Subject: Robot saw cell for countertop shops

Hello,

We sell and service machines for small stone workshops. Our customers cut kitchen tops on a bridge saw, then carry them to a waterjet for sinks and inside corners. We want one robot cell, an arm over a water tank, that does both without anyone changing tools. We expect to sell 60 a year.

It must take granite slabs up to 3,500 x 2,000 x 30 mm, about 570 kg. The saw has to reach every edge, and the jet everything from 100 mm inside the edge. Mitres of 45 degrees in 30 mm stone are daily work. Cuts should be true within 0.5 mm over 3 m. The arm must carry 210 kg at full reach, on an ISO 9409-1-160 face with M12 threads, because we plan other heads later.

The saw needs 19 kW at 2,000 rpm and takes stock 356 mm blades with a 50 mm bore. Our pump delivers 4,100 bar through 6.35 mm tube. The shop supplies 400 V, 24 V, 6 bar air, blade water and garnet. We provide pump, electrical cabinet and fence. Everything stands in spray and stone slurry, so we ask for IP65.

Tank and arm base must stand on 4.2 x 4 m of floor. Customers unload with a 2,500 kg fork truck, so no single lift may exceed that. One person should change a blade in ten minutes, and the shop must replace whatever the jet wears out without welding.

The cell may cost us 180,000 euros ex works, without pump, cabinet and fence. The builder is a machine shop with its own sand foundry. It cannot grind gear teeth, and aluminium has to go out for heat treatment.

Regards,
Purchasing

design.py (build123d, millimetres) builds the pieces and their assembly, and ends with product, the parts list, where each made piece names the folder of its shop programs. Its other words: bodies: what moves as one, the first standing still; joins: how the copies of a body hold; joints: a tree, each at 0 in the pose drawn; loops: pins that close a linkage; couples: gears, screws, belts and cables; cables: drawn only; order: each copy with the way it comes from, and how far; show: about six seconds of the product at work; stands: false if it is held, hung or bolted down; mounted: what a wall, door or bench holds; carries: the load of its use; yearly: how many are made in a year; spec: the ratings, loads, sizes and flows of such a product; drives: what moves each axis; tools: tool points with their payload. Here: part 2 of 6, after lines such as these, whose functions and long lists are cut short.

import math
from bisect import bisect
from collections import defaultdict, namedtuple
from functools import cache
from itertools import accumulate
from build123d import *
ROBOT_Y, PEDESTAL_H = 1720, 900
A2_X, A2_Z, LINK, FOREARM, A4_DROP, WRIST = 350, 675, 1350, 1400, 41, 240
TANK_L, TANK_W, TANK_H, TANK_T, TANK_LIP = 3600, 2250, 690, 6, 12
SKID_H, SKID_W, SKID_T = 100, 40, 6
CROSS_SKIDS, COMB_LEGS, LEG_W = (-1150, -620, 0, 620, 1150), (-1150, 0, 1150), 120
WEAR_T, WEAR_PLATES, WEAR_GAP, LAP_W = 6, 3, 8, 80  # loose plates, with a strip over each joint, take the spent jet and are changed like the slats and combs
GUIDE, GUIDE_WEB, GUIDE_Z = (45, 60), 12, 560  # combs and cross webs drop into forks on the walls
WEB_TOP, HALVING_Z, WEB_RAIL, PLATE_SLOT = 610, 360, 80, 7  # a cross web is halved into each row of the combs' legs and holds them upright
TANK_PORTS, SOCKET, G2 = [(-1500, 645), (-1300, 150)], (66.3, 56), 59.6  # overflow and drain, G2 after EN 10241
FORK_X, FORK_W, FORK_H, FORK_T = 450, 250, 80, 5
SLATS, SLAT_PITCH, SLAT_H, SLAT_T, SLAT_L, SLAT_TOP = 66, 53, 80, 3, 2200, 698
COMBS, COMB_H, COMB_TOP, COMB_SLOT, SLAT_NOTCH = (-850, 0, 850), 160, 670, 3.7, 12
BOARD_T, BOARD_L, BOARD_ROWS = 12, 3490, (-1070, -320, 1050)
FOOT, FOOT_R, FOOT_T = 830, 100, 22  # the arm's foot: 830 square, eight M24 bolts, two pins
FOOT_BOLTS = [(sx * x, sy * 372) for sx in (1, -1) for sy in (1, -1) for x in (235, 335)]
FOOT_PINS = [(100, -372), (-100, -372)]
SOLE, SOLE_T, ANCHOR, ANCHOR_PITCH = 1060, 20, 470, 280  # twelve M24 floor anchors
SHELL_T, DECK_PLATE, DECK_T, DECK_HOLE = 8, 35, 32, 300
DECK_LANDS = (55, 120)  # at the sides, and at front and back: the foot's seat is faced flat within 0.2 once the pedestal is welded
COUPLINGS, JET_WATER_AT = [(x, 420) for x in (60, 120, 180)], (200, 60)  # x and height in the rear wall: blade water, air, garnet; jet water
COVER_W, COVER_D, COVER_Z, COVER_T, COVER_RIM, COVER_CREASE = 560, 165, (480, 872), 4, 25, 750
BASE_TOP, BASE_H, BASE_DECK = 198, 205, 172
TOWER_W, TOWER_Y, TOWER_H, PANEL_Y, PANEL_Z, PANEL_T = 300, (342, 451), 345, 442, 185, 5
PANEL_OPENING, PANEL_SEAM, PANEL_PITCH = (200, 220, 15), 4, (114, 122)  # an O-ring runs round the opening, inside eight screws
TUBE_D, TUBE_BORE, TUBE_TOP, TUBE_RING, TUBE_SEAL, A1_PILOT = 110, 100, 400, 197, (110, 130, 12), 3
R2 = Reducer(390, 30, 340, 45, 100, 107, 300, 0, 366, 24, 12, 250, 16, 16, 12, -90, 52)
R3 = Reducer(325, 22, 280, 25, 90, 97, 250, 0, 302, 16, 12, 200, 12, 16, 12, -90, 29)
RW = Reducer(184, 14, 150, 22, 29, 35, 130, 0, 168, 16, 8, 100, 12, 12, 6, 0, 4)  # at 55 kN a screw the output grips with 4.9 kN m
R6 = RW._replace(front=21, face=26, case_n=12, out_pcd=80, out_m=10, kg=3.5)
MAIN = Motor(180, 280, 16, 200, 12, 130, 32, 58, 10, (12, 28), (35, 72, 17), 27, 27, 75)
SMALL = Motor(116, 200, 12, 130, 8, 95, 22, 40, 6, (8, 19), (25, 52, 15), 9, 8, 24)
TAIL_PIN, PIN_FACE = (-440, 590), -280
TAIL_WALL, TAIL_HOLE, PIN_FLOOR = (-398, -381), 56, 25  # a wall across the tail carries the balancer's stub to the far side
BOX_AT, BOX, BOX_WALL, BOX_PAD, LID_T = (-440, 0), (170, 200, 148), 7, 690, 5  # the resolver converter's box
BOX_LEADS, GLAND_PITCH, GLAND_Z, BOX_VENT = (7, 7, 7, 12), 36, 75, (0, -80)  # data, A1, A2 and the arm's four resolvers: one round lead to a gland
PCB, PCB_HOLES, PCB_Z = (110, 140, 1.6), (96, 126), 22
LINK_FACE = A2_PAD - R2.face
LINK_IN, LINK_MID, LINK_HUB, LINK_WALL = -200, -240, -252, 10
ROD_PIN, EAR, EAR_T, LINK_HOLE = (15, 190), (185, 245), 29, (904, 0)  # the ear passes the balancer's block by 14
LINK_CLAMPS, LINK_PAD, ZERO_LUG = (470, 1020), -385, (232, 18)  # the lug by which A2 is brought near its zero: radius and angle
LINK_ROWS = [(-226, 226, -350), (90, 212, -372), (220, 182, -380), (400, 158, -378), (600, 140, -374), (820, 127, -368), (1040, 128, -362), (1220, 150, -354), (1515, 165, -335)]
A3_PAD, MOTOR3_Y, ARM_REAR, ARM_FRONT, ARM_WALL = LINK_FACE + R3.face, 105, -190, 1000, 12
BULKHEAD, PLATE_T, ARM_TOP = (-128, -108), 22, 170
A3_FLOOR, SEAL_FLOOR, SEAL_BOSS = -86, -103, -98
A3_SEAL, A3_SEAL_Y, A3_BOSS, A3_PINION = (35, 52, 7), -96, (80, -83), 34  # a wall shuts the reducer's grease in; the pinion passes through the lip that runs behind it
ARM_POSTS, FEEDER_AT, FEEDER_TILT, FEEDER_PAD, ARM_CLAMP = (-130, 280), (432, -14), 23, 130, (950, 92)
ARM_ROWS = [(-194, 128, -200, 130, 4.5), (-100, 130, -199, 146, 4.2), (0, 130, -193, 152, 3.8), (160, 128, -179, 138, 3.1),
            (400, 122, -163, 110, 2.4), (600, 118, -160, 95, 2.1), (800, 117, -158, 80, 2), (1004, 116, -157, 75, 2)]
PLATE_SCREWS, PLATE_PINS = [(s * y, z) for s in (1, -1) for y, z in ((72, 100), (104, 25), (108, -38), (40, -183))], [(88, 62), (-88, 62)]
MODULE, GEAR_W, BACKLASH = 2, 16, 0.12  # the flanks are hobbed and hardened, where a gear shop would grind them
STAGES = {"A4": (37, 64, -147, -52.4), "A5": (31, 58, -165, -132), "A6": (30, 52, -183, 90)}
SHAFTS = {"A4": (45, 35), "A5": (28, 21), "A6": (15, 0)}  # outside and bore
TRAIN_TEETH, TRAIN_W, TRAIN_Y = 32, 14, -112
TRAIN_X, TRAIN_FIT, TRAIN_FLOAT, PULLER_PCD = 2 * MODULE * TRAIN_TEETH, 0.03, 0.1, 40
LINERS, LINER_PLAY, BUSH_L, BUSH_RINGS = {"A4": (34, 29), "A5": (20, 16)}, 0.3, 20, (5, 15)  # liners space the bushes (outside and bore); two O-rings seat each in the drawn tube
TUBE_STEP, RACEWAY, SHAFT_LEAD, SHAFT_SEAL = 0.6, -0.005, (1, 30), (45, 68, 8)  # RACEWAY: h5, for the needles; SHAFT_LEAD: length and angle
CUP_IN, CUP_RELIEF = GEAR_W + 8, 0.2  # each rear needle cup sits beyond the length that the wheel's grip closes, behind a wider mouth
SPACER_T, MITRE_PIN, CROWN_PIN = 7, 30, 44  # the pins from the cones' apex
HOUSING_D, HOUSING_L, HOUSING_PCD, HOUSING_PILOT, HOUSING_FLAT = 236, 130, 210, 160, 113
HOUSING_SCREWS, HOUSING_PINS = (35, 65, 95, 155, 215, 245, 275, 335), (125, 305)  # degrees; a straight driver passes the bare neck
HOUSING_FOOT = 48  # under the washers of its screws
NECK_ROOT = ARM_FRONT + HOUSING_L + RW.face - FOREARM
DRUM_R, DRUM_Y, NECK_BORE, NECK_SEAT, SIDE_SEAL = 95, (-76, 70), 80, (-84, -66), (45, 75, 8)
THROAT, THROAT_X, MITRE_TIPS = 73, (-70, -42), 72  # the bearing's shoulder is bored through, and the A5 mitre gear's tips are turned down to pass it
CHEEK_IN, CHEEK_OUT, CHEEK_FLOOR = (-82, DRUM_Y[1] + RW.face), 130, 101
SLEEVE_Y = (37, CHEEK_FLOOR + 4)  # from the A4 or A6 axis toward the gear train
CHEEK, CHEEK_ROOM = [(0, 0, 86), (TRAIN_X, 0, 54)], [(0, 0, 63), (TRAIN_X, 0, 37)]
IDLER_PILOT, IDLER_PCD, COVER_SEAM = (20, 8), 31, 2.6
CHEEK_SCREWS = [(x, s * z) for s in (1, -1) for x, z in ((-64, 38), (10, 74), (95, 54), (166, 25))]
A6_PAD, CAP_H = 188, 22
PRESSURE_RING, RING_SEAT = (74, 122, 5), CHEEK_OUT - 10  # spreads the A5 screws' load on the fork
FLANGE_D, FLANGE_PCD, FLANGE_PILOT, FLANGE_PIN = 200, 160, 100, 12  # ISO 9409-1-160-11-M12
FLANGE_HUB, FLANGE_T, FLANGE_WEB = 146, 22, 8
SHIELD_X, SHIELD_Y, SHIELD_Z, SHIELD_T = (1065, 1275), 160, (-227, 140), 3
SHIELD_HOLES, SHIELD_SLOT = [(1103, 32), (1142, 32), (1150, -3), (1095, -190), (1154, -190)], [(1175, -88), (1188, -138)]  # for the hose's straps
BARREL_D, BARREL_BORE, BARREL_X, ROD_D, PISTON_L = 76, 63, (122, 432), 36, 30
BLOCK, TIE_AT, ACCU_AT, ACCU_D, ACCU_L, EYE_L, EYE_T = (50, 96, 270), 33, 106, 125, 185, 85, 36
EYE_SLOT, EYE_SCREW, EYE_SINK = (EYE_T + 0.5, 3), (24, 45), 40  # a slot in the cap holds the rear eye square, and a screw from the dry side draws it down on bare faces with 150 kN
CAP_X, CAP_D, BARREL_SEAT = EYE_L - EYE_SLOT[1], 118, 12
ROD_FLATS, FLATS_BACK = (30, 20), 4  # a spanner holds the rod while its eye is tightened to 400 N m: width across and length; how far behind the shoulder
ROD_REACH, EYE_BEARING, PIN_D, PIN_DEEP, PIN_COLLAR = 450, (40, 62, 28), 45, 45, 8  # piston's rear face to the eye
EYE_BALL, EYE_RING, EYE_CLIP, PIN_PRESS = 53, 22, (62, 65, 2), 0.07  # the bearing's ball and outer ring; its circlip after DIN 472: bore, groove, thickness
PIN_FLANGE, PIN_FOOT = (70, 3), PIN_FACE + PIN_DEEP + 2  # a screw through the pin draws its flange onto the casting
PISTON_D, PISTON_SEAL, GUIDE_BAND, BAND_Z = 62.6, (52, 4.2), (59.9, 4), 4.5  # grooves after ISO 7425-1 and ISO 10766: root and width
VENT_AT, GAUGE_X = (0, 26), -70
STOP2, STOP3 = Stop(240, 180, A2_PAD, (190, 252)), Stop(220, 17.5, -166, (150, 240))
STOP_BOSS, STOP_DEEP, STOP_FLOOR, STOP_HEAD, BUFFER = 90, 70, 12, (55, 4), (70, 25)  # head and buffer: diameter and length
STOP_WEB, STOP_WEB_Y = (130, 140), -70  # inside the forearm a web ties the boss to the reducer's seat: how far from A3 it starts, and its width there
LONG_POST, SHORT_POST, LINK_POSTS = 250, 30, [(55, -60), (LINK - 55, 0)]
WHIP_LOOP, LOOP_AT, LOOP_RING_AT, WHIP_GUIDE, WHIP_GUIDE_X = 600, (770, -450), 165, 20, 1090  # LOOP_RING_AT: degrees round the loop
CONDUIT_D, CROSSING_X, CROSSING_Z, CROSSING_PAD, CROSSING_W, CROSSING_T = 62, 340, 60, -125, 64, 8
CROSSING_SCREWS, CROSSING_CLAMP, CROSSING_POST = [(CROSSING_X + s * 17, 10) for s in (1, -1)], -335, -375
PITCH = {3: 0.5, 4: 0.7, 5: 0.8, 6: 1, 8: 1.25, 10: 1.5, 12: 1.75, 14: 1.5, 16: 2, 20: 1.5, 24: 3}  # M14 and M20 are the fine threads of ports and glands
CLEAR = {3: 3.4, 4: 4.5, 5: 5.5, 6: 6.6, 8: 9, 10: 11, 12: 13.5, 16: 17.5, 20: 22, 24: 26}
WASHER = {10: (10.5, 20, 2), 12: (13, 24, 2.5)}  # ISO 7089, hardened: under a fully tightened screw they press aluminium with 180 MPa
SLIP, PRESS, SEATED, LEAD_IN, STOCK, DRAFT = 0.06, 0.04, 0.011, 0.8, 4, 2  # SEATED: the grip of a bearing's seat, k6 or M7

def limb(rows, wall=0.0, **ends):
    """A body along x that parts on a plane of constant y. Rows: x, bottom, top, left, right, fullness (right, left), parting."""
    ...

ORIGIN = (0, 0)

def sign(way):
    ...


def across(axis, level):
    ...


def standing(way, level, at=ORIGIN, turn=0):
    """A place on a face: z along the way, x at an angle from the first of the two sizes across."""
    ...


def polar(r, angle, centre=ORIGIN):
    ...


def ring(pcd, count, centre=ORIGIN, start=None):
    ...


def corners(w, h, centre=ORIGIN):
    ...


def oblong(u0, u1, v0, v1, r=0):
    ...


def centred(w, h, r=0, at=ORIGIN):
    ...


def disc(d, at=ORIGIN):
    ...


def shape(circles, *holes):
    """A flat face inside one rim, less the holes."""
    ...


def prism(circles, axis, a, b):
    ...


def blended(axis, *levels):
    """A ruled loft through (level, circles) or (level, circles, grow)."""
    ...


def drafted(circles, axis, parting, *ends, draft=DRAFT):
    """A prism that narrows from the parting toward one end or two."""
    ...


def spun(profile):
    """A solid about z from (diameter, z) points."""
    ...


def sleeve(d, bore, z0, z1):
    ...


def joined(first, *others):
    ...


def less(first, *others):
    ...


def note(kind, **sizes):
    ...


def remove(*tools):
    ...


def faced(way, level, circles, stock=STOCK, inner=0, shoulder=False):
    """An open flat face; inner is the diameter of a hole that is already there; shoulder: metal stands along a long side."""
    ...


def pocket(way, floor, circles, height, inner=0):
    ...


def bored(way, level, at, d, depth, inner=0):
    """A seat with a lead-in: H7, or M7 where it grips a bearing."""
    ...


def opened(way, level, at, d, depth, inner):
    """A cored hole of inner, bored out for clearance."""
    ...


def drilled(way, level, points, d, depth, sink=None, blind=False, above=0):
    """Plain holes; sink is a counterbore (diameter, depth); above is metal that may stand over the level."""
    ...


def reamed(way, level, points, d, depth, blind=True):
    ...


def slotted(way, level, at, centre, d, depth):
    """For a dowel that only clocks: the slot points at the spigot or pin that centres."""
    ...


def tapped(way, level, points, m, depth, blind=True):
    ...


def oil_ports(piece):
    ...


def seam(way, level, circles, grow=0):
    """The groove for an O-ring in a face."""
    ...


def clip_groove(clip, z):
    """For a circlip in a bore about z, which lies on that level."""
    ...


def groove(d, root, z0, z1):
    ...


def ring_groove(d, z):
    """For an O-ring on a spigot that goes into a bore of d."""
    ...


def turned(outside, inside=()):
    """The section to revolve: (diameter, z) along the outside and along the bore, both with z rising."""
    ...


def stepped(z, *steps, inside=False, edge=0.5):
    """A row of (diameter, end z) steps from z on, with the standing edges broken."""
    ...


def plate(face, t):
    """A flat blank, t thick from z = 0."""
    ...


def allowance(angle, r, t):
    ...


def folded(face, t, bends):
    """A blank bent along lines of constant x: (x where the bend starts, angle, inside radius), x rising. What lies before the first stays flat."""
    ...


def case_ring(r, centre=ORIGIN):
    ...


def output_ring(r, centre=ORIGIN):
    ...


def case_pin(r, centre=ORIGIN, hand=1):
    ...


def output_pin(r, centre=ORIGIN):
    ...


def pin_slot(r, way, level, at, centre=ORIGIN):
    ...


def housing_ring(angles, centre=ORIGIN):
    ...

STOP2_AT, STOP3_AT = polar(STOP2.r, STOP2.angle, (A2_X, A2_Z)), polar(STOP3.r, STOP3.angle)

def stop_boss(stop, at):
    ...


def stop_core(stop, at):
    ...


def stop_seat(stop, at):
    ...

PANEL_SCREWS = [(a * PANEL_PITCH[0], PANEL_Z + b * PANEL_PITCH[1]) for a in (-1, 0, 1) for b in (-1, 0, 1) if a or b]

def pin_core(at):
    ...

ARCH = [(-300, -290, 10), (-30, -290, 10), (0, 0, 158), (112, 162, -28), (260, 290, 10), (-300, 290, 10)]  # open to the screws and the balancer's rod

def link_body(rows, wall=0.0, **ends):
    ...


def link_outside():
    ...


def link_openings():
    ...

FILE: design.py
@cache
def link_cores():
    rows = [(85, 200, -372), *LINK_ROWS[2:-1], (1330, 163, -337)]
    solid = [prism(disc(d, (x, 0)), "Y", LINK_HUB - 4, -150) for x, d in ((0, 440), (LINK, 330))]
    solid += [blended("Y", (-400, ARCH, 8 + LINK_WALL), (LINK_HUB - 4, ARCH, LINK_WALL))]
    solid += [prism(disc(44, (x, 0)), "Y", -400, LINK_PAD + 36) for x in LINK_CLAMPS]
    room = link_body(rows, LINK_WALL, start=(30, "flat"), end=(30, "flat")).cut(*solid)
    seats = [drafted(disc(d, (x, 0)), "Y", LINK_FACE + 9, end, draft=1.5) for d, x, end in ((412, 0, -100), (R3.body + 2, LINK, -130))]
    return [room.fuse(*link_openings()), *seats, pin_core(ROD_PIN)]


def make_link_arm():
    with BuildPart() as part:
        add(link_outside())
        remove(*link_cores())
        pocket("+Y", LINK_FACE + 10, disc(R3.body + 8, (LINK, 0)), 49, inner=R3.body - 4)
        for r, x, recess in ((R2, 0, 284), (R3, LINK, 232)):
            pocket("+Y", LINK_FACE + 5, disc(r.body + 8, (x, 0)), 5)
            bored("+Y", LINK_FACE + 5, (x, 0), r.output, 5)
            pocket("-Y", LINK_HUB, disc(recess, (x, 0)), 6)
            drilled("+Y", LINK_FACE, output_ring(r, (x, 0)), CLEAR[r.out_m], LINK_FACE - LINK_HUB)
            pin_slot(r, "+Y", LINK_FACE, output_pin(r, (x, 0)), (x, 0))
        pocket("-Y", PIN_FACE, disc(94, ROD_PIN), STOCK + 1)
        bored("-Y", PIN_FACE, ROD_PIN, PIN_D, PIN_FOOT - PIN_FACE, inner=PIN_D - 9)
        tapped("-Y", PIN_FOOT, [ROD_PIN], 12, PIN_FLOOR, blind=False)
        drilled("-Y", LINK_MID, [EAR], 18, EAR_T)
        for x in LINK_CLAMPS:
            faced("-Y", LINK_PAD, disc(60, (x, 0)), 8)
        tapped("-Y", LINK_PAD, [(x, 0) for x in LINK_CLAMPS], 12, 24)
        tapped("-Y", LINK_HUB, [ORIGIN], 8, 17)  # earth
        tapped("-Y", LINK_HUB, LINK_POSTS, 12, 21)
    return part.part


TRAY_SCREWS = [(x, y) for x in ARM_POSTS for y in (-40, 40)]
FEEDER_SCREWS = ring(90, 2, FEEDER_AT, 90 - FEEDER_TILT)


def motor_place(axis):
    """Where a wrist motor's shaft lies on the forearm: y, z."""
    pinion, wheel, _, bearing = STAGES[axis]
    return polar(MODULE * (pinion + wheel) / 2, bearing, (0, -A4_DROP))


def arm_body(rows, wall=0.0, **ends):
    return limb([(x, z0, z1, w, -w, n, 0) for x, w, z0, z1, n in rows], wall, **ends)


def crossing_pad(grow):
    return centred(CROSSING_W + 2 * grow, 52 + 2 * grow, 12 + grow, (CROSSING_X, CROSSING_SCREWS[0][1] + 6))


@cache
def forearm_outside():
    drum = drafted(disc(R3.flange + 12), "Y", 0, A3_PAD - STOCK)
    posts = [drafted(oblong(x - 28, x + 28, 60, ARM_TOP + STOCK, 14), "Y", 0, -52, 52) for x in ARM_POSTS]
    perch = drafted(oblong(ARM_CLAMP[0] - 25, ARM_CLAMP[0] + 25, 50, ARM_CLAMP[1] + STOCK, 10), "Y", 0, -26, 26)
    pad = drafted([(*p, 18) for p in FEEDER_SCREWS], "Y", 85, FEEDER_PAD + 3, draft=6)
    return arm_body(ARM_ROWS).fuse(drum, *posts, perch, pad, drafted(crossing_pad(6), "Y", -80, CROSSING_PAD - 3, draft=6), stop_boss(STOP3, STOP3_AT))


GEAR_MOUTH, MOUTH_SEAM = [(*motor_place("A5"), 45), (0, -122, 48), (*motor_place("A4"), 45), (*motor_place("A6"), 54)], 6


@cache
def forearm_openings():
    """The gear case at the rear, the mouth for the wrist, and the seats of the A3 motor and reducer."""
    return [prism(GEAR_MOUTH, "X", ARM_REAR - 70, BULKHEAD[0]), prism(disc(HOUSING_PILOT - 8, (0, -A4_DROP)), "X", ARM_FRONT - 60, ARM_FRONT + 90),
            drafted(disc(MAIN.spigot - 8), "Y", 50, MOTOR3_Y + 3), drafted(centred(MAIN.side + 2, MAIN.side + 2, 12), "Y", MOTOR3_Y + 3, 170, draft=1.2), drafted(disc(R3.body - 8), "Y", A3_PAD + R3.sink + 3, -180)]


@cache
def forearm_cores():
    rows = [(BULKHEAD[1] - ARM_WALL, 130, -199, 143, 4.2), *ARM_ROWS[2:-1], (ARM_FRONT - 28, 116, -157, 75, 2)]
    solid = [prism(disc(R3.flange + 14), "Y", -200, A3_FLOOR), prism(centred(MAIN.side + 32, MAIN.side + 32, 24), "Y", 74, 200), prism(oblong(ARM_CLAMP[0] - 20, 1100, -30, 30), "Z", 52, 200),
             prism(centred(70, 116, 20, FEEDER_AT), "Y", 96, 200), prism([(*p, 16) for p in CROSSING_SCREWS], "Y", -200, -96)]
    web = prism([(*STOP3_AT, STOP_BOSS / 2 + 5), (*polar(STOP_WEB[0], STOP3.angle), STOP_WEB[1] / 2)], "Y", -200, STOP_WEB_Y)
    room = arm_body(rows, ARM_WALL, start=(24, "flat"), end=(24, "flat")).cut(*solid, web)
    gear_case = prism(oblong(-110, 110, -178, 118, 70), "X", ARM_REAR + 28, BULKHEAD[0])
    drum = prism((shape(disc(R3.flange - 20)) & shape(oblong(BULKHEAD[1] + 2, 200, -200, 200))).face(), "Y", A3_FLOOR, -14) - web
    post = prism(oblong(ARM_POSTS[1] - 16, ARM_POSTS[1] + 16, 40, ARM_TOP - 28, 10), "Y", -40, 40)
    bosses = prism(oblong(ARM_REAR + 28, BULKHEAD[0] + 1, -72, 72), "Y", A3_PAD - STOCK, A3_FLOOR), prism(disc(90, (0, -A4_DROP)), "X", BULKHEAD[0], SEAL_BOSS)  # for the A3 screws and the shaft seal
    room = room.fuse(*forearm_openings(), gear_case, drum, post).cut(*bosses, prism(disc(A3_BOSS[0]), "Y", A3_FLOOR - 1, A3_BOSS[1]))
    return [room.fuse(prism(disc(60, (0, -A4_DROP)), "X", BULKHEAD[0] - 5, SEAL_BOSS + 5), prism(disc(A3_SEAL[1] - 2 * STOCK), "Y", A3_PAD, A3_BOSS[1] + 5)), stop_core(STOP3, STOP3_AT)]


def make_forearm():
    axis = (0, -A4_DROP)
    with BuildPart() as part:
        add(forearm_outside())
        remove(*forearm_cores())
        pocket("-Y", A3_PAD, disc(R3.flange + 14), 7, inner=R3.body - 12)
        bored("-Y", A3_PAD, ORIGIN, R3.body, R3.sink + 2, inner=R3.body - 14)
        tapped("-Y", A3_PAD, case_ring(R3), R3.case_m, 27)
        pin_slot(R3, "-Y", A3_PAD, case_pin(R3))
        stop_seat(STOP3, STOP3_AT)
        pocket("-Y", A3_SEAL_Y, disc(A3_SEAL[1] + 16), 2, inner=A3_SEAL[1] - 2 * STOCK)
        bored("-Y", A3_SEAL_Y, ORIGIN, *A3_SEAL[1:], inner=A3_SEAL[1] - 2 * STOCK)
        pocket("-Y", CROSSING_PAD, crossing_pad(8), 4)
        tapped("-Y", CROSSING_PAD, CROSSING_SCREWS, 10, 20)
        pocket("+Y", MOTOR3_Y, centred(MAIN.side + 8, MAIN.side + 8, 12), 27, inner=MAIN.spigot - 16)
        bored("+Y", MOTOR3_Y, ORIGIN, MAIN.spigot, 8, inner=MAIN.spigot - 14)
        tapped("+Y", MOTOR3_Y, ring(MAIN.pcd, 4), MAIN.m, 22)
        faced("+Y", FEEDER_PAD, centred(80, 130, 0, FEEDER_AT))
        tapped("+Y", FEEDER_PAD, FEEDER_SCREWS, 8, 18)
        faced("-X", ARM_REAR, oblong(-130, 130, -202, 132))
        bored("-X", BULKHEAD[0], axis, 75 - SEATED, 16, inner=60)
        bored("-X", BULKHEAD[0] + 16, axis, SHAFT_SEAL[1], SEAL_FLOOR - BULKHEAD[0] - 16, inner=60)
        tapped("-X", ARM_REAR, PLATE_SCREWS, 8, 20)
        reamed("-X", ARM_REAR, PLATE_PINS, 8, 10)
        oil_ports("Forearm")
        faced("+X", ARM_FRONT, disc(HOUSING_D, axis), inner=HOUSING_PILOT - 8)
        bored("+X", ARM_FRONT, axis, HOUSING_PILOT, 8, inner=HOUSING_PILOT - 8)
        tapped("+X", ARM_FRONT, housing_ring(HOUSING_SCREWS, axis), 10, 24)
        reamed("+X", ARM_FRONT, housing_ring(HOUSING_PINS, axis), 10, 12)
        for x in ARM_POSTS:
            faced("+Z", ARM_TOP, centred(60, 106, 0, (x, 0)))
        tapped("+Z", ARM_TOP, TRAY_SCREWS, 8, 18)
        faced("+Z", ARM_CLAMP[1], centred(54, 54, 0, (ARM_CLAMP[0], 0)))
        tapped("+Z", ARM_CLAMP[1], [(ARM_CLAMP[0], 0)], 12, 24)
    return part.part


@cache
def neck_outside():
    rows = [(NECK_ROOT - 8, 75, 75, 2), (NECK_ROOT + 14, 74, 74, 2), (NECK_ROOT + 45, 67, 62, 2.2), (-150, 64, 53, 2.5), (-100, 65, 52, 2.6), (-55, 66, 56, 2.6)]
    stem = limb([(x, -h, h, w, -w, n, 0) for x, w, h, n in rows])
    return stem.fuse(drafted(disc(2 * DRUM_R), "Y", 0, DRUM_Y[0] - 3, DRUM_Y[1] + 6, draft=1.2))


@cache
def neck_cores():
    room = standing("+Y", 0) * spun([(0, -110), (62, -110), (66, -48), (104, -44), (116, -34), (116, 46), (RW.body - 6, 46), (RW.body - 8, 110), (0, 110)])
    return [joined(room, prism(disc(NECK_BORE - 4), "X", NECK_ROOT - 70, THROAT_X[0]), prism(disc(THROAT - 4), "X", THROAT_X[0], -30))]


def make_neck():
    with BuildPart() as part:
        add(neck_outside())
        remove(*neck_cores())
        faced("-X", NECK_ROOT - 4, disc(152), inner=NECK_BORE - 4)
        bored("-X", NECK_ROOT - 4, ORIGIN, RW.output, 4, inner=NECK_BORE - 4)
        opened("-X", THROAT_X[0], ORIGIN, THROAT, THROAT_X[1] - THROAT_X[0], THROAT - 4)
        opened("-X", THROAT_X[0], ORIGIN, NECK_BORE - 4, NECK_SEAT[1] - THROAT_X[0], THROAT)
        bored("-X", NECK_ROOT, ORIGIN, NECK_BORE, NECK_SEAT[1] - NECK_ROOT, inner=NECK_BORE - 4)
        tapped("-X", NECK_ROOT, output_ring(RW), RW.out_m, 27)
        pin_slot(RW, "-X", NECK_ROOT, output_pin(RW))
        pocket("+Y", DRUM_Y[1], disc(2 * DRUM_R + 4), 7, inner=RW.body - 10)
        bored("+Y", DRUM_Y[1], ORIGIN, RW.body, RW.sink + 2, inner=RW.body - 10)
        tapped("+Y", DRUM_Y[1], case_ring(RW), RW.case_m, 17)
        pin_slot(RW, "+Y", DRUM_Y[1], case_pin(RW, hand=-1))
        faced("-Y", DRUM_Y[0], disc(2 * DRUM_R), inner=62)
        bored("-Y", DRUM_Y[0], ORIGIN, 75, SIDE_SEAL[2] + 16, inner=62)
        oil_ports("Neck")
    return part.part


@cache
def fork_outside():
    cheeks = blended("Y", (-CHEEK_OUT - 3, CHEEK), (0, CHEEK, 4), (CHEEK_OUT + 3, CHEEK))
    return joined(cheeks, standing("+X", 0) * spun([(0, 104), (120, 104), (196, 142), (196, A6_PAD + 5), (0, A6_PAD + 5)]))


@cache
def fork_cores():
    gap = [(-120, -120, 12), (128, -120, 12), (118, -40, -18), (118, 40, -18), (128, 120, 12), (-120, 120, 12)]
    chamber = standing("+X", 0) * spun([(0, 105), (78, 105), (RW.body - 14, 142), (RW.body - 10, A6_PAD - RW.sink + 1), (RW.body - 8, 250), (0, 250)])
    seat = less(chamber, prism(disc(66, (TRAIN_X, 0)), "Y", -CHEEK_OUT, -SLEEVE_Y[0]))
    room = joined(blended("Y", (-170, CHEEK_ROOM, -4), (-CHEEK_FLOOR - 3, CHEEK_ROOM, -3)), prism(disc(39, (TRAIN_X, 0)), "Y", -CHEEK_OUT, -SLEEVE_Y[0]))
    return [prism(gap, "Y", CHEEK_IN[0], CHEEK_IN[1] - 3), seat, room, drafted(disc(42, (TRAIN_X + 8, 0)), "Y", CHEEK_OUT + 3, 78, 200)]


def make_fork():
    with BuildPart() as part:
        add(fork_outside())
        remove(*fork_cores())
        for way in ("+Z", "-Z"):
            pocket(way, -sign(way) * 0.5, oblong(-104, 108, CHEEK_IN[1] - 24, CHEEK_IN[1], 11), 92)
        for way in ("+Y", "-Y"):
            faced(way, sign(way) * CHEEK_OUT, oblong(-88, 184, -88, 88), 6)
            tapped(way, sign(way) * CHEEK_OUT, CHEEK_SCREWS, 6, 14)
        pocket("+Y", RING_SEAT, disc(PRESSURE_RING[1] + 2), CHEEK_OUT - RING_SEAT)
        drilled("+Y", RING_SEAT, output_ring(RW), CLEAR[RW.out_m], RING_SEAT - CHEEK_IN[1])
        reamed("+Y", RING_SEAT, [ORIGIN], 16, RING_SEAT - CHEEK_IN[1], blind=False)
        slotted("+Y", RING_SEAT, output_pin(RW), ORIGIN, RW.pin, RING_SEAT - CHEEK_IN[1] + 0.5)
        pocket("-Y", -CHEEK_FLOOR, CHEEK_ROOM, CHEEK_OUT - CHEEK_FLOOR)
        bored("-Y", -CHEEK_FLOOR, ORIGIN, 45, CHEEK_FLOOR + CHEEK_IN[0])
        bored("-Y", -CHEEK_FLOOR, (TRAIN_X, 0), 45, CHEEK_FLOOR - SLEEVE_Y[0] + 1, inner=39)
        tapped("-Y", -CHEEK_FLOOR, ring(56, 4) + ring(56, 4, (TRAIN_X, 0)) + ring(IDLER_PCD, 4, (TRAIN_X / 2, 0)), 5, 11)
        bored("-Y", -CHEEK_FLOOR, (TRAIN_X / 2, 0), IDLER_PILOT[0], IDLER_PILOT[1] + 1)
        faced("+X", A6_PAD, disc(200), 6)
        bored("+X", A6_PAD, ORIGIN, R6.body, R6.sink + 2, inner=R6.body - 12)
        tapped("+X", A6_PAD, case_ring(R6), R6.case_m, 23)
        pin_slot(R6, "+X", A6_PAD, case_pin(R6))
        oil_ports("Fork")
    return part.part


@cache
def cap_outside():
    return blended("Z", (-3, CHEEK, -0.5), (9, CHEEK, -1.5), (16, CHEEK, -8), (CAP_H - 2, CHEEK, -20), (CAP_H, CHEEK, -34))


@cache
def cap_core():
    return blended("Z", (-30, CHEEK_ROOM, -3), (-3, CHEEK_ROOM, -1), (8, CHEEK_ROOM, -1.5), (13, CHEEK_ROOM, -12))


def make_wrist_cover():
    with BuildPart() as part:
        add(cap_outside())
        remove(cap_core())
        faced("-Z", 0, oblong(-88, 184, -88, 88))
        seam("-Z", 0, CHEEK_ROOM, COVER_SEAM)
        drilled("+Z", 16, CHEEK_SCREWS, CLEAR[6], 16, sink=(12, 8), above=4)
        oil_ports("Wrist cover")
    return part.part


BOX_POSTS, GLAND_X = corners(BOX[0] - 36, BOX[1] - 36), BOX[0] / 2 - 3.5
GLANDS = [((k - (len(BOX_LEADS) - 1) / 2) * GLAND_PITCH, GLAND_Z) for k in range(len(BOX_LEADS))]


def box_seam():
    """Along the middle of the walls, and inside the lid's screws."""
    (x, y), r, round_screw, line = BOX_POSTS[2], 4.5, 5.7, []
    corner = [((BOX[0] - BOX_WALL) / 2 - r, y - round_screw - r, r), (x, y, -round_screw), (x - round_screw - r, (BOX[1] - BOX_WALL) / 2 - r, r)]
    for a, b in ((1, 1), (-1, 1), (-1, -1), (1, -1)):
        line += [(a * u, b * v, radius) for u, v, radius in corner[::a * b]]
    return line


@cache
def box_outside():
    return drafted(centred(*BOX[:2], 16), "Z", BOX[2] + 3, -3, draft=1.1)


@cache
def box_core():
    room = drafted(centred(BOX[0] - 2 * BOX_WALL, BOX[1] - 2 * BOX_WALL, 12), "Z", BOX[2] + 3, 8, BOX[2] + 50, draft=1.2)
    posts = [drafted(centred(60, 60, 12, (x + math.copysign(18, x), y + math.copysign(18, y))), "Z", 4, BOX[2] + 3, draft=1.2) for x, y in BOX_POSTS]
    feet = [drafted(disc(14, p), "Z", 6, PCB_Z, draft=3) for p in corners(*PCB_HOLES)]
    return less(room, *posts, *feet)

def make_converter_box():
    with BuildPart() as part:
        add(box_outside())
        remove(box_core())
        faced("-Z", 0, centred(*BOX[:2]))
        drilled("-Z", 0, corners(56, 80, (10, 0)), CLEAR[8], 8)
        tapped("-Z", 0, [BOX_VENT], 6, 8, blind=False)
        faced("+Z", BOX[2], centred(*BOX[:2]))
        seam("+Z", BOX[2], box_seam())
        tapped("+Z", BOX[2], BOX_POSTS, 6, 14)
        tapped("+Z", PCB_Z, corners(*PCB_HOLES), 3, 9)
        pocket("+X", GLAND_X, centred(len(GLANDS) * GLAND_PITCH, GLAND_PITCH, 12, (0, GLAND_Z)), 4)
        tapped("+X", GLAND_X, GLANDS, 20, 7, blind=False)
    return part.part


# ================================================================ tank and pedestal
WALL_Z = SKID_H + TANK_T
SKID_Y = TANK_W / 2 + TANK_LIP - SKID_W  # the inner face of a long skid's web
SLAT_XS = [(k - (SLATS - 1) / 2) * SLAT_PITCH for k in range(SLATS)]


def flat_piece(face, t):
    with BuildPart() as part:
        extrude(plate(face, t), t, dir=(0, 0, 1))
    return part.part


def holes(points, d):
    return [disc(d, p) for p in points]


def make_tank_floor():
    return flat_piece(shape(centred(TANK_L + 2 * TANK_LIP, TANK_W + 2 * TANK_LIP, 6)), TANK_T)


def long_wall(*ports):
    return flat_piece(shape(oblong(-TANK_L / 2, TANK_L / 2, WALL_Z, TANK_H), *holes(ports, SOCKET[0] + 0.3)), TANK_T)


def make_front_wall():
    return long_wall()


def make_rear_wall():
    return long_wall(*TANK_PORTS)


WEAR_L, WEAR_PITCH, BED_FOOT = TANK_L - 2 * TANK_T - WEAR_GAP, (TANK_W - 2 * TANK_T) / WEAR_PLATES, WALL_Z + WEAR_T
WEAR_YS = [(k - (WEAR_PLATES - 1) / 2) * WEAR_PITCH for k in range(WEAR_PLATES)]
LAP_YS = [y + WEAR_PITCH / 2 for y in WEAR_YS[:-1]]


def make_wear_plate():
    return flat_piece(shape(centred(WEAR_L, WEAR_PITCH - WEAR_GAP, 12)), WEAR_T)


def make_lap_strip():
    return flat_piece(shape(centred(WEAR_L, LAP_W, 6)), WEAR_T)


def make_comb_guide():
    """x from the wall."""
    (out, w), slot = GUIDE, PLATE_SLOT / 2
    return flat_piece(shape([(0, -w / 2), (out - 6, 6 - w / 2, 6), (out, -slot), (GUIDE_WEB, -slot), (GUIDE_WEB, slot), (out, slot), (out - 6, w / 2 - 6, 6), (0, w / 2)]), TANK_T)


def make_end_wall():
    return flat_piece(shape(oblong(TANK_T - TANK_W / 2, TANK_W / 2 - TANK_T, WALL_Z, TANK_H)), TANK_T)


def halving(at, edge, root):
    """A slot for a plate, with a lead-in, from left to right."""
    w, lead = PLATE_SLOT / 2, math.copysign(10, root - edge)
    return [(at - w - 4, edge), (at - w, edge + lead), (at - w, root), (at + w, root), (at + w, edge + lead), (at + w + 4, edge)]


def make_comb():
    end, low, floor = TANK_L / 2 - TANK_T - GUIDE_WEB - 0.5, COMB_TOP - COMB_H, SLAT_TOP - SLAT_H + SLAT_NOTCH
    slots = [(x + s * COMB_SLOT / 2, z) for x in SLAT_XS[::-1] for s, z in ((1, COMB_TOP), (1, floor), (-1, floor), (-1, COMB_TOP))]
    legs = [p for x in COMB_LEGS for p in ((x - LEG_W / 2, low), (x - LEG_W / 2, BED_FOOT), *halving(x, BED_FOOT, HALVING_Z + 2), (x + LEG_W / 2, BED_FOOT), (x + LEG_W / 2, low))]
    return flat_piece(shape([(-end, low), *legs, (end, low), (end, COMB_TOP), *slots, (-end, COMB_TOP)]), TANK_T)


def make_cross_web():
    """Notches in its foot keep the lap strips over their joints, and its windows let the water through."""
    end, over = TANK_W / 2 - TANK_T - GUIDE_WEB - 0.5, BED_FOOT + WEAR_T + 2
    notches = [(y + s * (LAP_W / 2 + 2), z) for y in LAP_YS for s, z in ((-1, BED_FOOT), (-1, over), (1, over), (1, BED_FOOT))]
    slots = [p for y in COMBS for p in halving(y, WEB_TOP, HALVING_Z)][::-1]
    windows = [oblong(a + WEB_RAIL, b - WEB_RAIL, BED_FOOT + WEB_RAIL, WEB_TOP - WEB_RAIL, 60) for a, b in zip(COMBS, COMBS[1:])]
    return flat_piece(shape([(-end, BED_FOOT), *notches, (end, BED_FOOT), (end, WEB_TOP), *slots, (-end, WEB_TOP)], *windows), TANK_T)


def make_slat():
    low, w = SLAT_TOP - SLAT_H, PLATE_SLOT / 2
    notches = [(y + s * w, z) for y in COMBS for s, z in ((-1, low), (-1, low + SLAT_NOTCH), (1, low + SLAT_NOTCH), (1, low))]
    ends = oblong(-SLAT_L / 2, SLAT_L / 2, low, SLAT_TOP, 6)
    return flat_piece(shape([ends[0], *notches, *ends[1:]]), SLAT_T)


def make_front_board():
    return flat_piece(shape(centred(BOARD_L / 2 - 2, BOARD_ROWS[1] - BOARD_ROWS[0] - 2)), BOARD_T)


def make_back_board():
    return flat_piece(shape(centred(BOARD_L / 4 - 2, BOARD_ROWS[2] - BOARD_ROWS[1] - 2)), BOARD_T)


def channel():
    """Its back lies on z = 0, and the legs stand up."""
    y = SKID_H / 2
    return across("X", 0) * shape([(-y, 0), (y, 0), (y, SKID_W), (y - SKID_T, SKID_W), (y - SKID_T, SKID_T), (SKID_T - y, SKID_T), (SKID_T - y, SKID_W), (-y, SKID_W)])


def make_skid_web():
    pockets = [centred(FORK_W - 2 * FORK_T, FORK_H - 2 * FORK_T, FORK_T, (x, SKID_H / 2)) for x in (FORK_X, -FORK_X)]
    return flat_piece(shape(oblong(-TANK_L / 2 - TANK_LIP, TANK_L / 2 + TANK_LIP, 0, SKID_H), *pockets), SKID_T)


def make_skid_foot():
    with BuildPart() as part:
        Box(TANK_L + 2 * TANK_LIP, SKID_W - SKID_T + 1, SKID_T, align=(Align.CENTER, Align.MIN, Align.MIN))
    return part.part


def make_cross_skid():
    with BuildPart() as part:
        extrude(channel(), SKID_Y, both=True)
    return part.part


def make_fork_tube():
    with BuildPart() as part:
        extrude(across("Y", 0) * shape(centred(FORK_W, FORK_H, 2 * FORK_T), centred(FORK_W - 2 * FORK_T, FORK_H - 2 * FORK_T, FORK_T)), SKID_Y, both=True)
    return part.part


def make_pedestal_sole():
    anchors = [(s * ANCHOR, k * ANCHOR_PITCH)[::way] for way in (1, -1) for s in (1, -1) for k in (-1, 0, 1)]
    return flat_piece(shape(centred(SOLE, SOLE, 60), disc(DECK_HOLE), *holes(anchors, CLEAR[24])), SOLE_T)


COVER_SCREWS = [(s * (COVER_W + COVER_RIM + 4) / 2, z) for s in (1, -1) for z in (COVER_Z[0] + 40, COVER_Z[1] - 40)]


def make_pedestal_shell():
    """Rolled from one blank, with a welded seam at the back; y is its height."""
    side, r = FOOT - 2 * FOOT_R, FOOT_R - SHELL_T
    bay = side + allowance(90, r, SHELL_T)
    hand_hole = centred(260, 200, 50, (bay, sum(COVER_Z) / 2))  # under the cover
    with BuildPart() as part:
        add(folded(shape(oblong(0.5, 4 * bay - 0.5, SOLE_T, PEDESTAL_H - DECK_T), hand_hole), SHELL_T, [(side / 2 + k * bay, 90, r) for k in range(4)]))
        tapped("+X", FOOT / 2, [(z, FOOT / 2 + y) for y, z in COVER_SCREWS], 6, SHELL_T, blind=False)
        tapped("-Z", 0, [*COUPLINGS, JET_WATER_AT], 20, SHELL_T, blind=False)
    return part.part


def make_pedestal_deck():
    with BuildPart() as part:
        extrude(plate(shape(centred(FOOT, FOOT, FOOT_R), disc(DECK_HOLE)), DECK_PLATE), DECK_PLATE, dir=(0, 0, 1))
        (x, y), edge = (FOOT / 2 - land for land in DECK_LANDS), FOOT / 2 + 4
        for land in (oblong(-edge, edge, y, edge), oblong(-edge, edge, -edge, -y), oblong(x, edge, -y, y), oblong(-edge, -x, -y, y)):
            faced("+Z", DECK_T, land, DECK_PLATE - DECK_T, shoulder=True)
        tapped("+Z", DECK_T, FOOT_BOLTS, 24, DECK_T, blind=False)
        reamed("+Z", DECK_T, FOOT_PINS, 20, 20)
    return part.part


def hump(walls, radius, grow=0):
    """A formed shape on z = 0 inside flat walls, each (point, outward normal), with its edges rounded."""
    solid = Solid.make_box(2000, 2000, 1000, Plane((-1000, -600, -60)))
    for at, normal in walls:
        solid = solid.split(Plane(Vector(at) + Vector(normal).normalized() * grow, z_dir=normal), Keep.BOTTOM)
    solid = solid.fillet(radius + grow, [e for e in solid.edges() if e.center().Z > -59])
    return solid.split(Plane.XY, Keep.TOP)


def foot_of_wall(part, t):
    return part.faces().filter_by_position(Axis.Z, t - 0.01, t + 0.01)[0].inner_wires()[0].edges()


def leaning(u0, u1, v0, v1, height, lean):
    return [((u0, 0, 0), (-1, 0, lean)), ((u1, 0, 0), (1, 0, lean)), ((0, v0, 0), (0, -1, lean)), ((0, v1, 0), (0, 1, lean)), ((0, 0, height), (0, 0, 1))]


COVER_WALLS = [*leaning(COVER_T - COVER_W / 2, COVER_W / 2 - COVER_T, COVER_Z[0] + COVER_T, COVER_Z[1] - COVER_T, COVER_D - COVER_T, 0.08), ((0, COVER_Z[1] - 8, 72), (0, 0.6, 1)),
               *(((s * (COVER_W / 2 - COVER_T), COVER_CREASE, 0), (s, 0.25, 0.08)) for s in (1, -1))]
COVER_R = 26


def make_pedestal_cover():
    with BuildPart() as part:
        extrude(shape(oblong(-COVER_W / 2 - COVER_RIM, COVER_W / 2 + COVER_RIM, COVER_Z[0] - COVER_RIM, COVER_Z[1] + COVER_RIM)), COVER_T, dir=(0, 0, 1))
        add(hump(COVER_WALLS, COVER_R, COVER_T))
        fillet(foot_of_wall(part, COVER_T), 1)
        remove(hump(COVER_WALLS, COVER_R))
        drilled("+Z", COVER_T, COVER_SCREWS, CLEAR[6], COVER_T)
    return part.part


# ================================================================ base fittings
PLUGS, EARTH_AT = [(x, PANEL_Z - 55) for x in (-68, 0, 68)], (0, PANEL_Z + 70)


def make_connector_plate():
    with BuildPart() as part:
        extrude(plate(shape(centred(252, 268, 10, (0, PANEL_Z)), *holes(PANEL_SCREWS, CLEAR[6]), *holes(PLUGS, 44), disc(CLEAR[8], EARTH_AT)), PANEL_T), PANEL_T, dir=(0, 0, 1))
        tapped("+Z", PANEL_T, [p for at in PLUGS for p in ring(66, 2, at)], 5, PANEL_T, blind=False)
        seam("-Z", 0, centred(*PANEL_OPENING, (0, PANEL_Z)), PANEL_SEAM)
    return part.part


def make_cable_tube():
    with BuildPart() as part:
        revolve(turned(stepped(BASE_DECK - 8, (152, BASE_DECK), (TUBE_D - SLIP, TUBE_TOP), edge=1), stepped(BASE_DECK - 8, (TUBE_BORE, TUBE_TOP), inside=True, edge=1)))
        ring_groove(TUBE_D, TUBE_RING)
        drilled("-Z", BASE_DECK - 8, ring(136, 4), CLEAR[6], 8)
    return part.part


def make_box_lid():
    return flat_piece(shape(centred(*BOX[:2], 16), *holes(BOX_POSTS, CLEAR[6])), LID_T)


def make_stop_pin():
    """z outward from its boss; the bore lets the air out of the seat."""
    end = BUFFER[1] + STOP_HEAD[1]
    with BuildPart() as part:
        revolve(turned(stepped(-STOP_DEEP, (PIN_D + PIN_PRESS, BUFFER[1]), (STOP_HEAD[0], end), edge=1), [(CLEAR[12], -STOP_DEEP), (CLEAR[12], end)]))
    return part.part


def make_converter_board():
    with BuildPart() as part:
        extrude(shape(centred(*PCB[:2]), *holes(corners(*PCB_HOLES), 3.2)), PCB[2], dir=(0, 0, 1))
    return part.part


# ================================================================ balancer; the turned pieces lie along z
BLOCK_X = BARREL_X[1] - BARREL_SEAT
TIES = corners(2 * TIE_AT, 2 * TIE_AT)
BARREL_RING, ROD_RING, STUD_L = BARREL_X[1] - 3.8, PISTON_L - 4.4, 32
EYE_SCREW_X = BARREL_X[0] - EYE_SCREW[0]  # the screw's head lies flush with the cap's floor


def make_balancer_eye():
    with BuildPart() as part:
        note("block", circles=(outline := [(0, 0, 50), (EYE_L - 4, -20, 4), (EYE_L - 4, 20, 4)]), z0=-EYE_T / 2, z1=EYE_T / 2)
        extrude(shape(outline), EYE_T / 2, both=True)
        bored("+Z", EYE_T / 2, ORIGIN, EYE_BEARING[1], (EYE_T + EYE_RING) / 2)
        pocket("+Z", -EYE_T / 2 - 1, disc(EYE_BEARING[1] - 6), (EYE_T - EYE_RING) / 2 + 1)
        clip_groove(EYE_CLIP, EYE_RING / 2)
        tapped("+X", EYE_L, [ORIGIN], 24, 38)
    return part.part


def stud_end(z, tip):
    """An M24 thread with its relief, from a shoulder at z."""
    note("thread", d=24, pitch=3, start=tip, end=z + 7, relief=(20, z, z + 6))
    return [(20, z), (20, z + 6), (24, z + 8), (24, tip - 2), (20, tip)]


def make_balancer_cap():
    front, (width, depth) = BARREL_X[0] + 8, EYE_SLOT
    with BuildPart() as part:
        revolve(turned(stepped(CAP_X, (CAP_D, front), edge=1), stepped(CAP_X, (CLEAR[EYE_SCREW[0]], EYE_SCREW_X), (EYE_SINK, front), inside=True)))
        bored("+Z", front, ORIGIN, BARREL_D, 8, inner=EYE_SINK)
        drilled("+Z", front, TIES, CLEAR[12], front - CAP_X)
        pocket("-Z", EYE_L, centred(CAP_D + 24, width, 11), depth)
        drilled("-Z", CAP_X, [VENT_AT], 6 - PITCH[6], BARREL_X[0] - CAP_X)
        tapped("-Z", CAP_X, [VENT_AT], 6, 10)
    return part.part


def make_balancer_barrel():
    with BuildPart() as part:
        revolve(turned(stepped(BARREL_X[0], (BARREL_D - SLIP, BARREL_X[1])), stepped(BARREL_X[0], (BARREL_BORE, BARREL_X[1]), inside=True, edge=1)))
        ring_groove(BARREL_D, BARREL_RING)
    return part.part


def make_balancer_block():
    """The head of the cylinder, with the oil ways to both accumulators."""
    t, w, h = BLOCK
    with BuildPart() as part:
        note("block", circles=(outline := centred(h, w, 12)), z0=BLOCK_X, z1=BLOCK_X + t)
        extrude(across("Z", BLOCK_X) * shape(outline), t, dir=(0, 0, 1))
        bored("-Z", BLOCK_X, ORIGIN, BARREL_D, BARREL_SEAT)
        bored("-Z", BARREL_X[1], ORIGIN, 50, t - 6 - BARREL_SEAT)
        drilled("-Z", BLOCK_X, [ORIGIN], ROD_D + 2, t)
        drilled("-Z", BLOCK_X, TIES, CLEAR[12], t)
        tapped("-Z", BLOCK_X, ring(2 * ACCU_AT, 2, start=0), 20, 18.5)
        for way in ("+X", "-X"):
            drilled(way, sign(way) * h / 2, [(0, BLOCK_X + 24)], 14 - PITCH[14], h / 2 - 24)
            tapped(way, sign(way) * h / 2, [(0, BLOCK_X + 24)], 14, 15)
        tapped("+Y", w / 2, [(GAUGE_X, BLOCK_X + 24)], 14, 15)
        drilled("+Y", w / 2, [(GAUGE_X, BLOCK_X + 24)], 6, w / 2 - 2)
    return part.part


PISTON_GROOVES = [(*PISTON_SEAL, (PISTON_L - PISTON_SEAL[1]) / 2), (*GUIDE_BAND, BAND_Z), (*GUIDE_BAND, PISTON_L - BAND_Z - GUIDE_BAND[1])]


def make_balancer_piston():
    with BuildPart() as part:
        revolve(turned(stepped(0, (PISTON_D, PISTON_L), edge=1), stepped(0, (CLEAR[16], PISTON_L - 8), (ROD_D, PISTON_L), inside=True)))
        for root, width, z in PISTON_GROOVES:
            groove(BARREL_BORE, root, z, z + width)
    return part.part


def make_balancer_rod():
    start, shoulder, (across_flats, length) = PISTON_L - 8, ROD_REACH - EYE_L, ROD_FLATS
    with BuildPart() as part:
        revolve(turned([*stepped(start, (ROD_D - SLIP, shoulder), edge=1), *stud_end(shoulder, shoulder + STUD_L)]))
        ring_groove(ROD_D, ROD_RING)
        tapped("-Z", start, [ORIGIN], 16, 34)
        for way in ("+X", "-X"):
            pocket(way, sign(way) * across_flats / 2, oblong(-20, 20, shoulder - FLATS_BACK - length, shoulder - FLATS_BACK, 6.5), (ROD_D - across_flats) / 2)
    return part.part


def make_balancer_pin():
    bore, _, width = EYE_BEARING
    end = PIN_COLLAR + width - 0.5
    with BuildPart() as part:
        revolve(turned(stepped(-PIN_DEEP, (PIN_D + PIN_PRESS, 0), PIN_FLANGE, (52, PIN_COLLAR), (bore - SEATED, end), edge=1), [(CLEAR[12], -PIN_DEEP), (CLEAR[12], end)]))
    return part.part


def make_pin_cap():
    return flat_piece(shape(disc(47), disc(CLEAR[12])), 6)


# ================================================================ wrist drive
def toothed(teeth):
    """An involute outline, 20 degrees, with a tooth on +x."""
    pitch, alpha = MODULE * teeth / 2, math.radians(20)
    base, tip, root = pitch * math.cos(alpha), pitch + MODULE, pitch - 1.25 * MODULE
    half = lambda r: math.degrees((math.pi * MODULE / 2 - BACKLASH) / (2 * pitch) + math.tan(alpha) - alpha - math.tan(a := math.acos(min(base / r, 1))) + a)
    low, edges = max(base, root + 0.3 * MODULE), []
    foot = half(low) + math.degrees(0.2 * MODULE / root)
    for k in range(teeth):
        at = lambda r, a: polar(r, 360 * k / teeth + a)
        for s in (-1, 1):
            edges += [Edge.make_line(at(root, s * foot), at(low, s * half(low))), Edge.make_three_point_arc(*(at(r, s * half(r)) for r in (low, pitch, tip)))]
        edges += [Edge.make_line(at(tip, -half(tip)), at(tip, half(tip))), Edge.make_line(at(root, foot), at(root, 360 / teeth - foot))]
    return Face(Wire(edges))


def hobbed(teeth, z0, z1):
    note("hob", teeth=teeth, z0=z0, z1=z1)
    remove(less(sleeve(MODULE * (teeth + 4), MODULE * (teeth - 3), z0, z1), prism(toothed(teeth), "Z", z0 - 1, z1 + 1)))


def broached(width, reach, z0, z1):
    """A keyway on +x, after DIN 6885."""
    note("broach", width=width, reach=reach, z0=z0, z1=z1)
    remove(prism(oblong(0, reach, -width / 2, width / 2), "Z", z0, z1))


def gear_rim(teeth):
    return MODULE * (teeth + 2)


PINION_SEAT = SMALL.shaft_l + 2


def pinion(axis):
    """z from the motor's flange. A centre screw and washer draw it against the shaft's shoulder."""
    teeth, _, x, _ = STAGES[axis]
    start = x - ARM_REAR + PLATE_T
    end = start + GEAR_W
    with BuildPart() as part:
        revolve(turned([(38, 5), (38, start), (gear_rim(teeth), start), (gear_rim(teeth), end)], stepped(5, (SMALL.shaft, PINION_SEAT), (30, end), inside=True)))
        hobbed(teeth, start, end)
        broached(SMALL.key, SMALL.shaft / 2 + 2.8, 5, PINION_SEAT)
    return part.part


def make_a4_pinion():
    return pinion("A4")


def make_a5_pinion():
    return pinion("A5")


def make_a6_pinion():
    return pinion("A6")


KEYS = {45: (8, 3), 28: (5, 2), 15: (5, 3)}  # a shaft's key: width and depth; shallow in the tubes
KEY_L, KEY_OUT, FLAT = 12, 2, 1.5


def wheel(teeth, width, bore, pullers=()):
    with BuildPart() as part:
        revolve(turned([(gear_rim(teeth), 0), (gear_rim(teeth), width)], stepped(0, (bore, width), inside=True)))
        hobbed(teeth, 0, width)
        broached(KEYS[bore][0], bore / 2 + KEY_OUT + 0.2, 0, width)
        if pullers:
            tapped("+Z", width, pullers, 5, width, blind=False)
    return part.part


def make_a4_wheel():
    return wheel(STAGES["A4"][1], GEAR_W, SHAFTS["A4"][0])


def make_a5_wheel():
    return wheel(STAGES["A5"][1], GEAR_W, SHAFTS["A5"][0])


def make_a6_wheel():
    return wheel(STAGES["A6"][1], GEAR_W, SHAFTS["A6"][0])


def make_train_gear():
    return wheel(TRAIN_TEETH, TRAIN_W, 15, ring(PULLER_PCD, 2))


IDLER_LIP, IDLER_CLIP = 2, (32, 33.7, 1.2)  # its bearing lies between the lip and a circlip after DIN 472


def make_idler_gear():
    with BuildPart() as part:
        revolve(turned([(gear_rim(TRAIN_TEETH), 0), (gear_rim(TRAIN_TEETH), TRAIN_W)], stepped(0, (28, IDLER_LIP), (32 - SEATED, TRAIN_W), inside=True, edge=0.3)))
        clip_groove(IDLER_CLIP, IDLER_LIP + 9)
        hobbed(TRAIN_TEETH, 0, TRAIN_W)
    return part.part


def make_gear_spacer():
    with BuildPart() as part:
        revolve(turned(stepped(0, (20, SPACER_T), edge=0.3), stepped(0, (15.2, SPACER_T), inside=True, edge=0.3)))
    return part.part


def make_neck_spacer():
    """Takes the mitre gears' thrust from their bearing back to the A4 reducer."""
    with BuildPart() as part:
        revolve(turned(stepped(NECK_ROOT, (NECK_BORE - 1, NECK_SEAT[0])), [(NECK_BORE - 9, NECK_ROOT), (NECK_BORE - 9, NECK_SEAT[0])]))
    return part.part


def key_outline(d, z):
    w = KEYS[d][0]
    return [(0, z + s * (KEY_L - w) / 2, w / 2) for s in (-1, 1)]


def shaft(d, bore, z0, seats, flat, needle=0, pin=None):
    """A ground shaft or tube. seats: (oversize, end) from z0 on; the keyed wheel sits on the one with PRESS or TRAIN_FIT. A flat on +x drives at its end, behind a lead-in."""
    spans = [(over, a, b) for (_, a), (over, b) in zip([(0, z0), *seats], seats)]
    key, (last, z1), middle = next((a + b) / 2 for over, a, b in spans if over in (PRESS, TRAIN_FIT)), seats[-1], bore - TUBE_STEP
    bores = [(bore + CUP_RELIEF, z0, z0 + CUP_IN), (bore, z0 + CUP_IN, z0 + CUP_IN + needle), (middle, z0 + CUP_IN + needle, z1 - needle), (bore, z1 - needle, z1)] if bore else []
    inside = [(size, z) for size, *ends in bores for z in ends]
    outside, (lead, angle) = [(d + over, z) for over, *ends in spans for z in ends], SHAFT_LEAD
    with BuildPart() as part:
        revolve(turned([*outside[:-1], (d + last, z1 - lead), (d + last - 2 * lead * math.tan(math.radians(angle)), z1)], inside))
        pocket("+X", d / 2 - KEYS[d][1], key_outline(d, key), KEYS[d][1] + 1)
        pocket("+X", d / 2 - FLAT, oblong(-20, 20, z1 - flat, z1 + 10, 6.5), FLAT + 1)
        if pin:
            reamed("+X", d / 2 - FLAT, [(0, pin)], 4, d - FLAT + 0.1, blind=False)
            tapped("-Z", z0, [ORIGIN], 5, 12)
    return part.part


SHAFT_ENDS = {"A4": ARM_FRONT + HOUSING_L + 20, "A5": FOREARM - 69, "A6": FOREARM - 16}  # each slides in its gear as the arm warms
NEEDLES = {"A4": (28, 35, 18), "A5": (15, 21, 14)}


def wrist_shaft(axis, stub, over, flat, journal=None):
    """stub: a bearing's seat behind the wheel; journal: the end of a seat for bearing and seal before it; over: the oversize from there on."""
    x = STAGES[axis][2]
    seats = [*[(SEATED, x)] * bool(stub), (PRESS, x + GEAR_W), *[(SEATED, journal)] * bool(journal), (over, SHAFT_ENDS[axis])]
    return shaft(*SHAFTS[axis], x - stub, seats, flat, NEEDLES.get(axis, (0,))[-1])


def make_a4_shaft():
    return wrist_shaft("A4", 0, -SLIP / 2, 44, SEAL_BOSS)


def make_a5_shaft():
    return wrist_shaft("A5", 0, RACEWAY, 23)


def make_a6_shaft():
    return wrist_shaft("A6", SPACER_T + 9, RACEWAY, 23)


TRAIN_END = TRAIN_Y - TRAIN_W - TRAIN_FLOAT


def make_cross_shaft():
    return shaft(15, 0, TRAIN_END, [(TRAIN_FIT, TRAIN_Y), (SEATED, -16)], 21, pin=-MITRE_PIN)


def liner_length(axis):
    """Three liners and two bushes fill the tube between its needle bearings."""
    return round((SHAFT_ENDS[axis] - STAGES[axis][2] - CUP_IN - 2 * NEEDLES[axis][2] - 2 * BUSH_L) / 3 - LINER_PLAY, 1)


def liner(axis):
    return make_ring(*LINERS[axis][::-1], liner_length(axis))


def bush(axis):
    shaft_d, seat, _ = NEEDLES[axis]
    with BuildPart() as part:
        revolve(turned(stepped(0, (seat - TUBE_STEP - LINER_PLAY, BUSH_L), edge=0.3), stepped(0, (shaft_d + SLIP, BUSH_L), inside=True)))
        for z in BUSH_RINGS:
            ring_groove(seat - TUBE_STEP, z)
    return part.part


def make_a4_bush():
    return bush("A4")


def make_a5_bush():
    return bush("A5")


def make_a4_liner():
    return liner("A4")


def make_a5_liner():
    return liner("A5")


def make_cross_sleeve():
    a, b = SLEEVE_Y
    with BuildPart() as part:
        revolve(turned(stepped(a, (45 + SEATED, CHEEK_FLOOR), (67, b)), stepped(a, (32 - SEATED, a + 9), (28, b - 9), (32 - SEATED, b), inside=True)))
        drilled("+Z", b, ring(56, 4), CLEAR[5], b - CHEEK_FLOOR)
    return part.part


IDLER_SEAT = IDLER_LIP - TRAIN_Y


def make_idler_post():
    (d, depth), flange, end = IDLER_PILOT, CHEEK_FLOOR + 4, IDLER_SEAT + 8.7
    with BuildPart() as part:
        revolve(turned(stepped(CHEEK_FLOOR - depth, (d - SLIP, CHEEK_FLOOR), (42, flange), (20, IDLER_SEAT), (15 + SEATED, end), edge=0.3)))
        tapped("+Z", end, [ORIGIN], 6, 13)
        drilled("+Z", flange, ring(IDLER_PCD, 4), CLEAR[5], flange - CHEEK_FLOOR)
    return part.part


def make_motor_plate():
    """Closes the gear case; x and y are the forearm's y and z, and z = 0 is its outer face."""
    with BuildPart() as part:
        note("block", circles=(outline := [(-84, -156, 44), (84, -156, 44), (66, 66, 62), (-66, 66, 62)]), z0=0, z1=PLATE_T)
        extrude(shape(outline), PLATE_T, dir=(0, 0, 1))
        for axis in STAGES:
            bored("-Z", 0, motor_place(axis), SMALL.spigot, PLATE_T)
            tapped("-Z", 0, ring(SMALL.pcd, 4, motor_place(axis)), SMALL.m, 15)
        drilled("-Z", 0, PLATE_SCREWS, CLEAR[8], PLATE_T, sink=(15, 9))
        seam("+Z", PLATE_T, GEAR_MOUTH, MOUTH_SEAM)
        reamed("+Z", PLATE_T, PLATE_PINS[:1], 8, 11)
        slotted("+Z", PLATE_T, PLATE_PINS[1], PLATE_PINS[0], 8, 11)
        bored("+Z", PLATE_T, (0, -A4_DROP), 32 - SEATED, 9)
        pocket("+Z", PLATE_T - 11, disc(26, (0, -A4_DROP)), 11)
    return part.part


# ================================================================ wrist housing, flange and shield
SHIELD_BLOCK = (60, 100, SHIELD_Y - SHIELD_T - HOUSING_FLAT)
SHIELD_AT = SHIELD_X[0] + SHIELD_BLOCK[0] / 2
BLOCK_SCREWS, HOUSING_SEAM = (-18, 4), disc(178)


def make_wrist_housing():
    """z runs along the forearm from its end, x to its left."""
    z = SHIELD_AT - ARM_FRONT
    with BuildPart() as part:
        revolve(turned(stepped(-6, (HOUSING_PILOT - 0.2, 0), (HOUSING_D, HOUSING_L), edge=1), stepped(-6, (140, HOUSING_L - RW.sink - 2), (RW.body, HOUSING_L), inside=True, edge=1)))
        groove(HOUSING_D, HOUSING_D - 3, 38, 41)
        seam("-Z", 0, HOUSING_SEAM)
        reamed("-Z", 0, housing_ring(HOUSING_PINS[:1]), 10, 13)
        slotted("-Z", 0, *housing_ring(HOUSING_PINS[::-1]), 10, 13)
        drilled("+Z", HOUSING_L, housing_ring(HOUSING_SCREWS), CLEAR[10], HOUSING_L, sink=(WASHER[10][1] + 1, HOUSING_L - HOUSING_FOOT))
        tapped("+Z", HOUSING_L, case_ring(RW), RW.case_m, 19)
        pin_slot(RW, "+Z", HOUSING_L, case_pin(RW))
        pocket("+X", HOUSING_FLAT, oblong(-52, 52, z - 32, HOUSING_L + 12, 11), 6)
        tapped("+X", HOUSING_FLAT, [(0, z + s) for s in BLOCK_SCREWS], 10, 19)
        pocket("-X", -HOUSING_FLAT - 2, disc(32, (0, WHIP_GUIDE_X - ARM_FRONT)), 4)
        tapped("-X", -HOUSING_FLAT - 2, [(0, WHIP_GUIDE_X - ARM_FRONT)], 12, 21)
    return part.part


def make_pressure_ring():
    bore, d, t = PRESSURE_RING
    return flat_piece(shape(disc(d), disc(bore), *holes(output_ring(RW), CLEAR[RW.out_m])), t)


def make_shield_block():
    w, h, t = SHIELD_BLOCK
    with BuildPart() as part:
        note("block", circles=(outline := centred(w, h, 5)), z0=0, z1=t)
        extrude(shape(outline), t, dir=(0, 0, 1))
        drilled("+Z", t, [(s, 0) for s in BLOCK_SCREWS], CLEAR[10], t, sink=(18, t - 25))
        tapped("+Z", t, corners(w - 20, h - 24), 6, 16)
    return part.part

def make_wrist_shield():
    """In the flat x is the forearm's z, and y runs back along it."""
    (a, b), (low, high), r = SHIELD_X, SHIELD_Z, 4
    bend = high - r - SHIELD_T
    end = bend + allowance(90, r, SHIELD_T) + 200
    outline = [(low + 6, -b + 6, 6), (-130, -b + 6, 6), (-70, -b + 22, -20), (20, -b + 22, -20), (85, -b + 6, 6), (end - 12, -b + 12, 12), (end - 12, -a - 12, 12), (low + 6, -a - 6, 6)]
    fixings = corners(SHIELD_BLOCK[1] - 24, SHIELD_BLOCK[0] - 20, (-A4_DROP, -SHIELD_AT)) + [(z, -x) for x, z in SHIELD_HOLES]
    with BuildPart() as part:
        add(folded(shape(outline, [(z, -x, 4) for x, z in SHIELD_SLOT], *holes(fixings, CLEAR[6])), SHIELD_T, [(bend, 90, r)]))
    return part.part


A6_FACE = A6_PAD + R6.face
FLANGE_FLOOR = A6_FACE + FLANGE_WEB
TOOL_PIN, *FLANGE_THREADS = ring(FLANGE_PCD, 12, start=90)
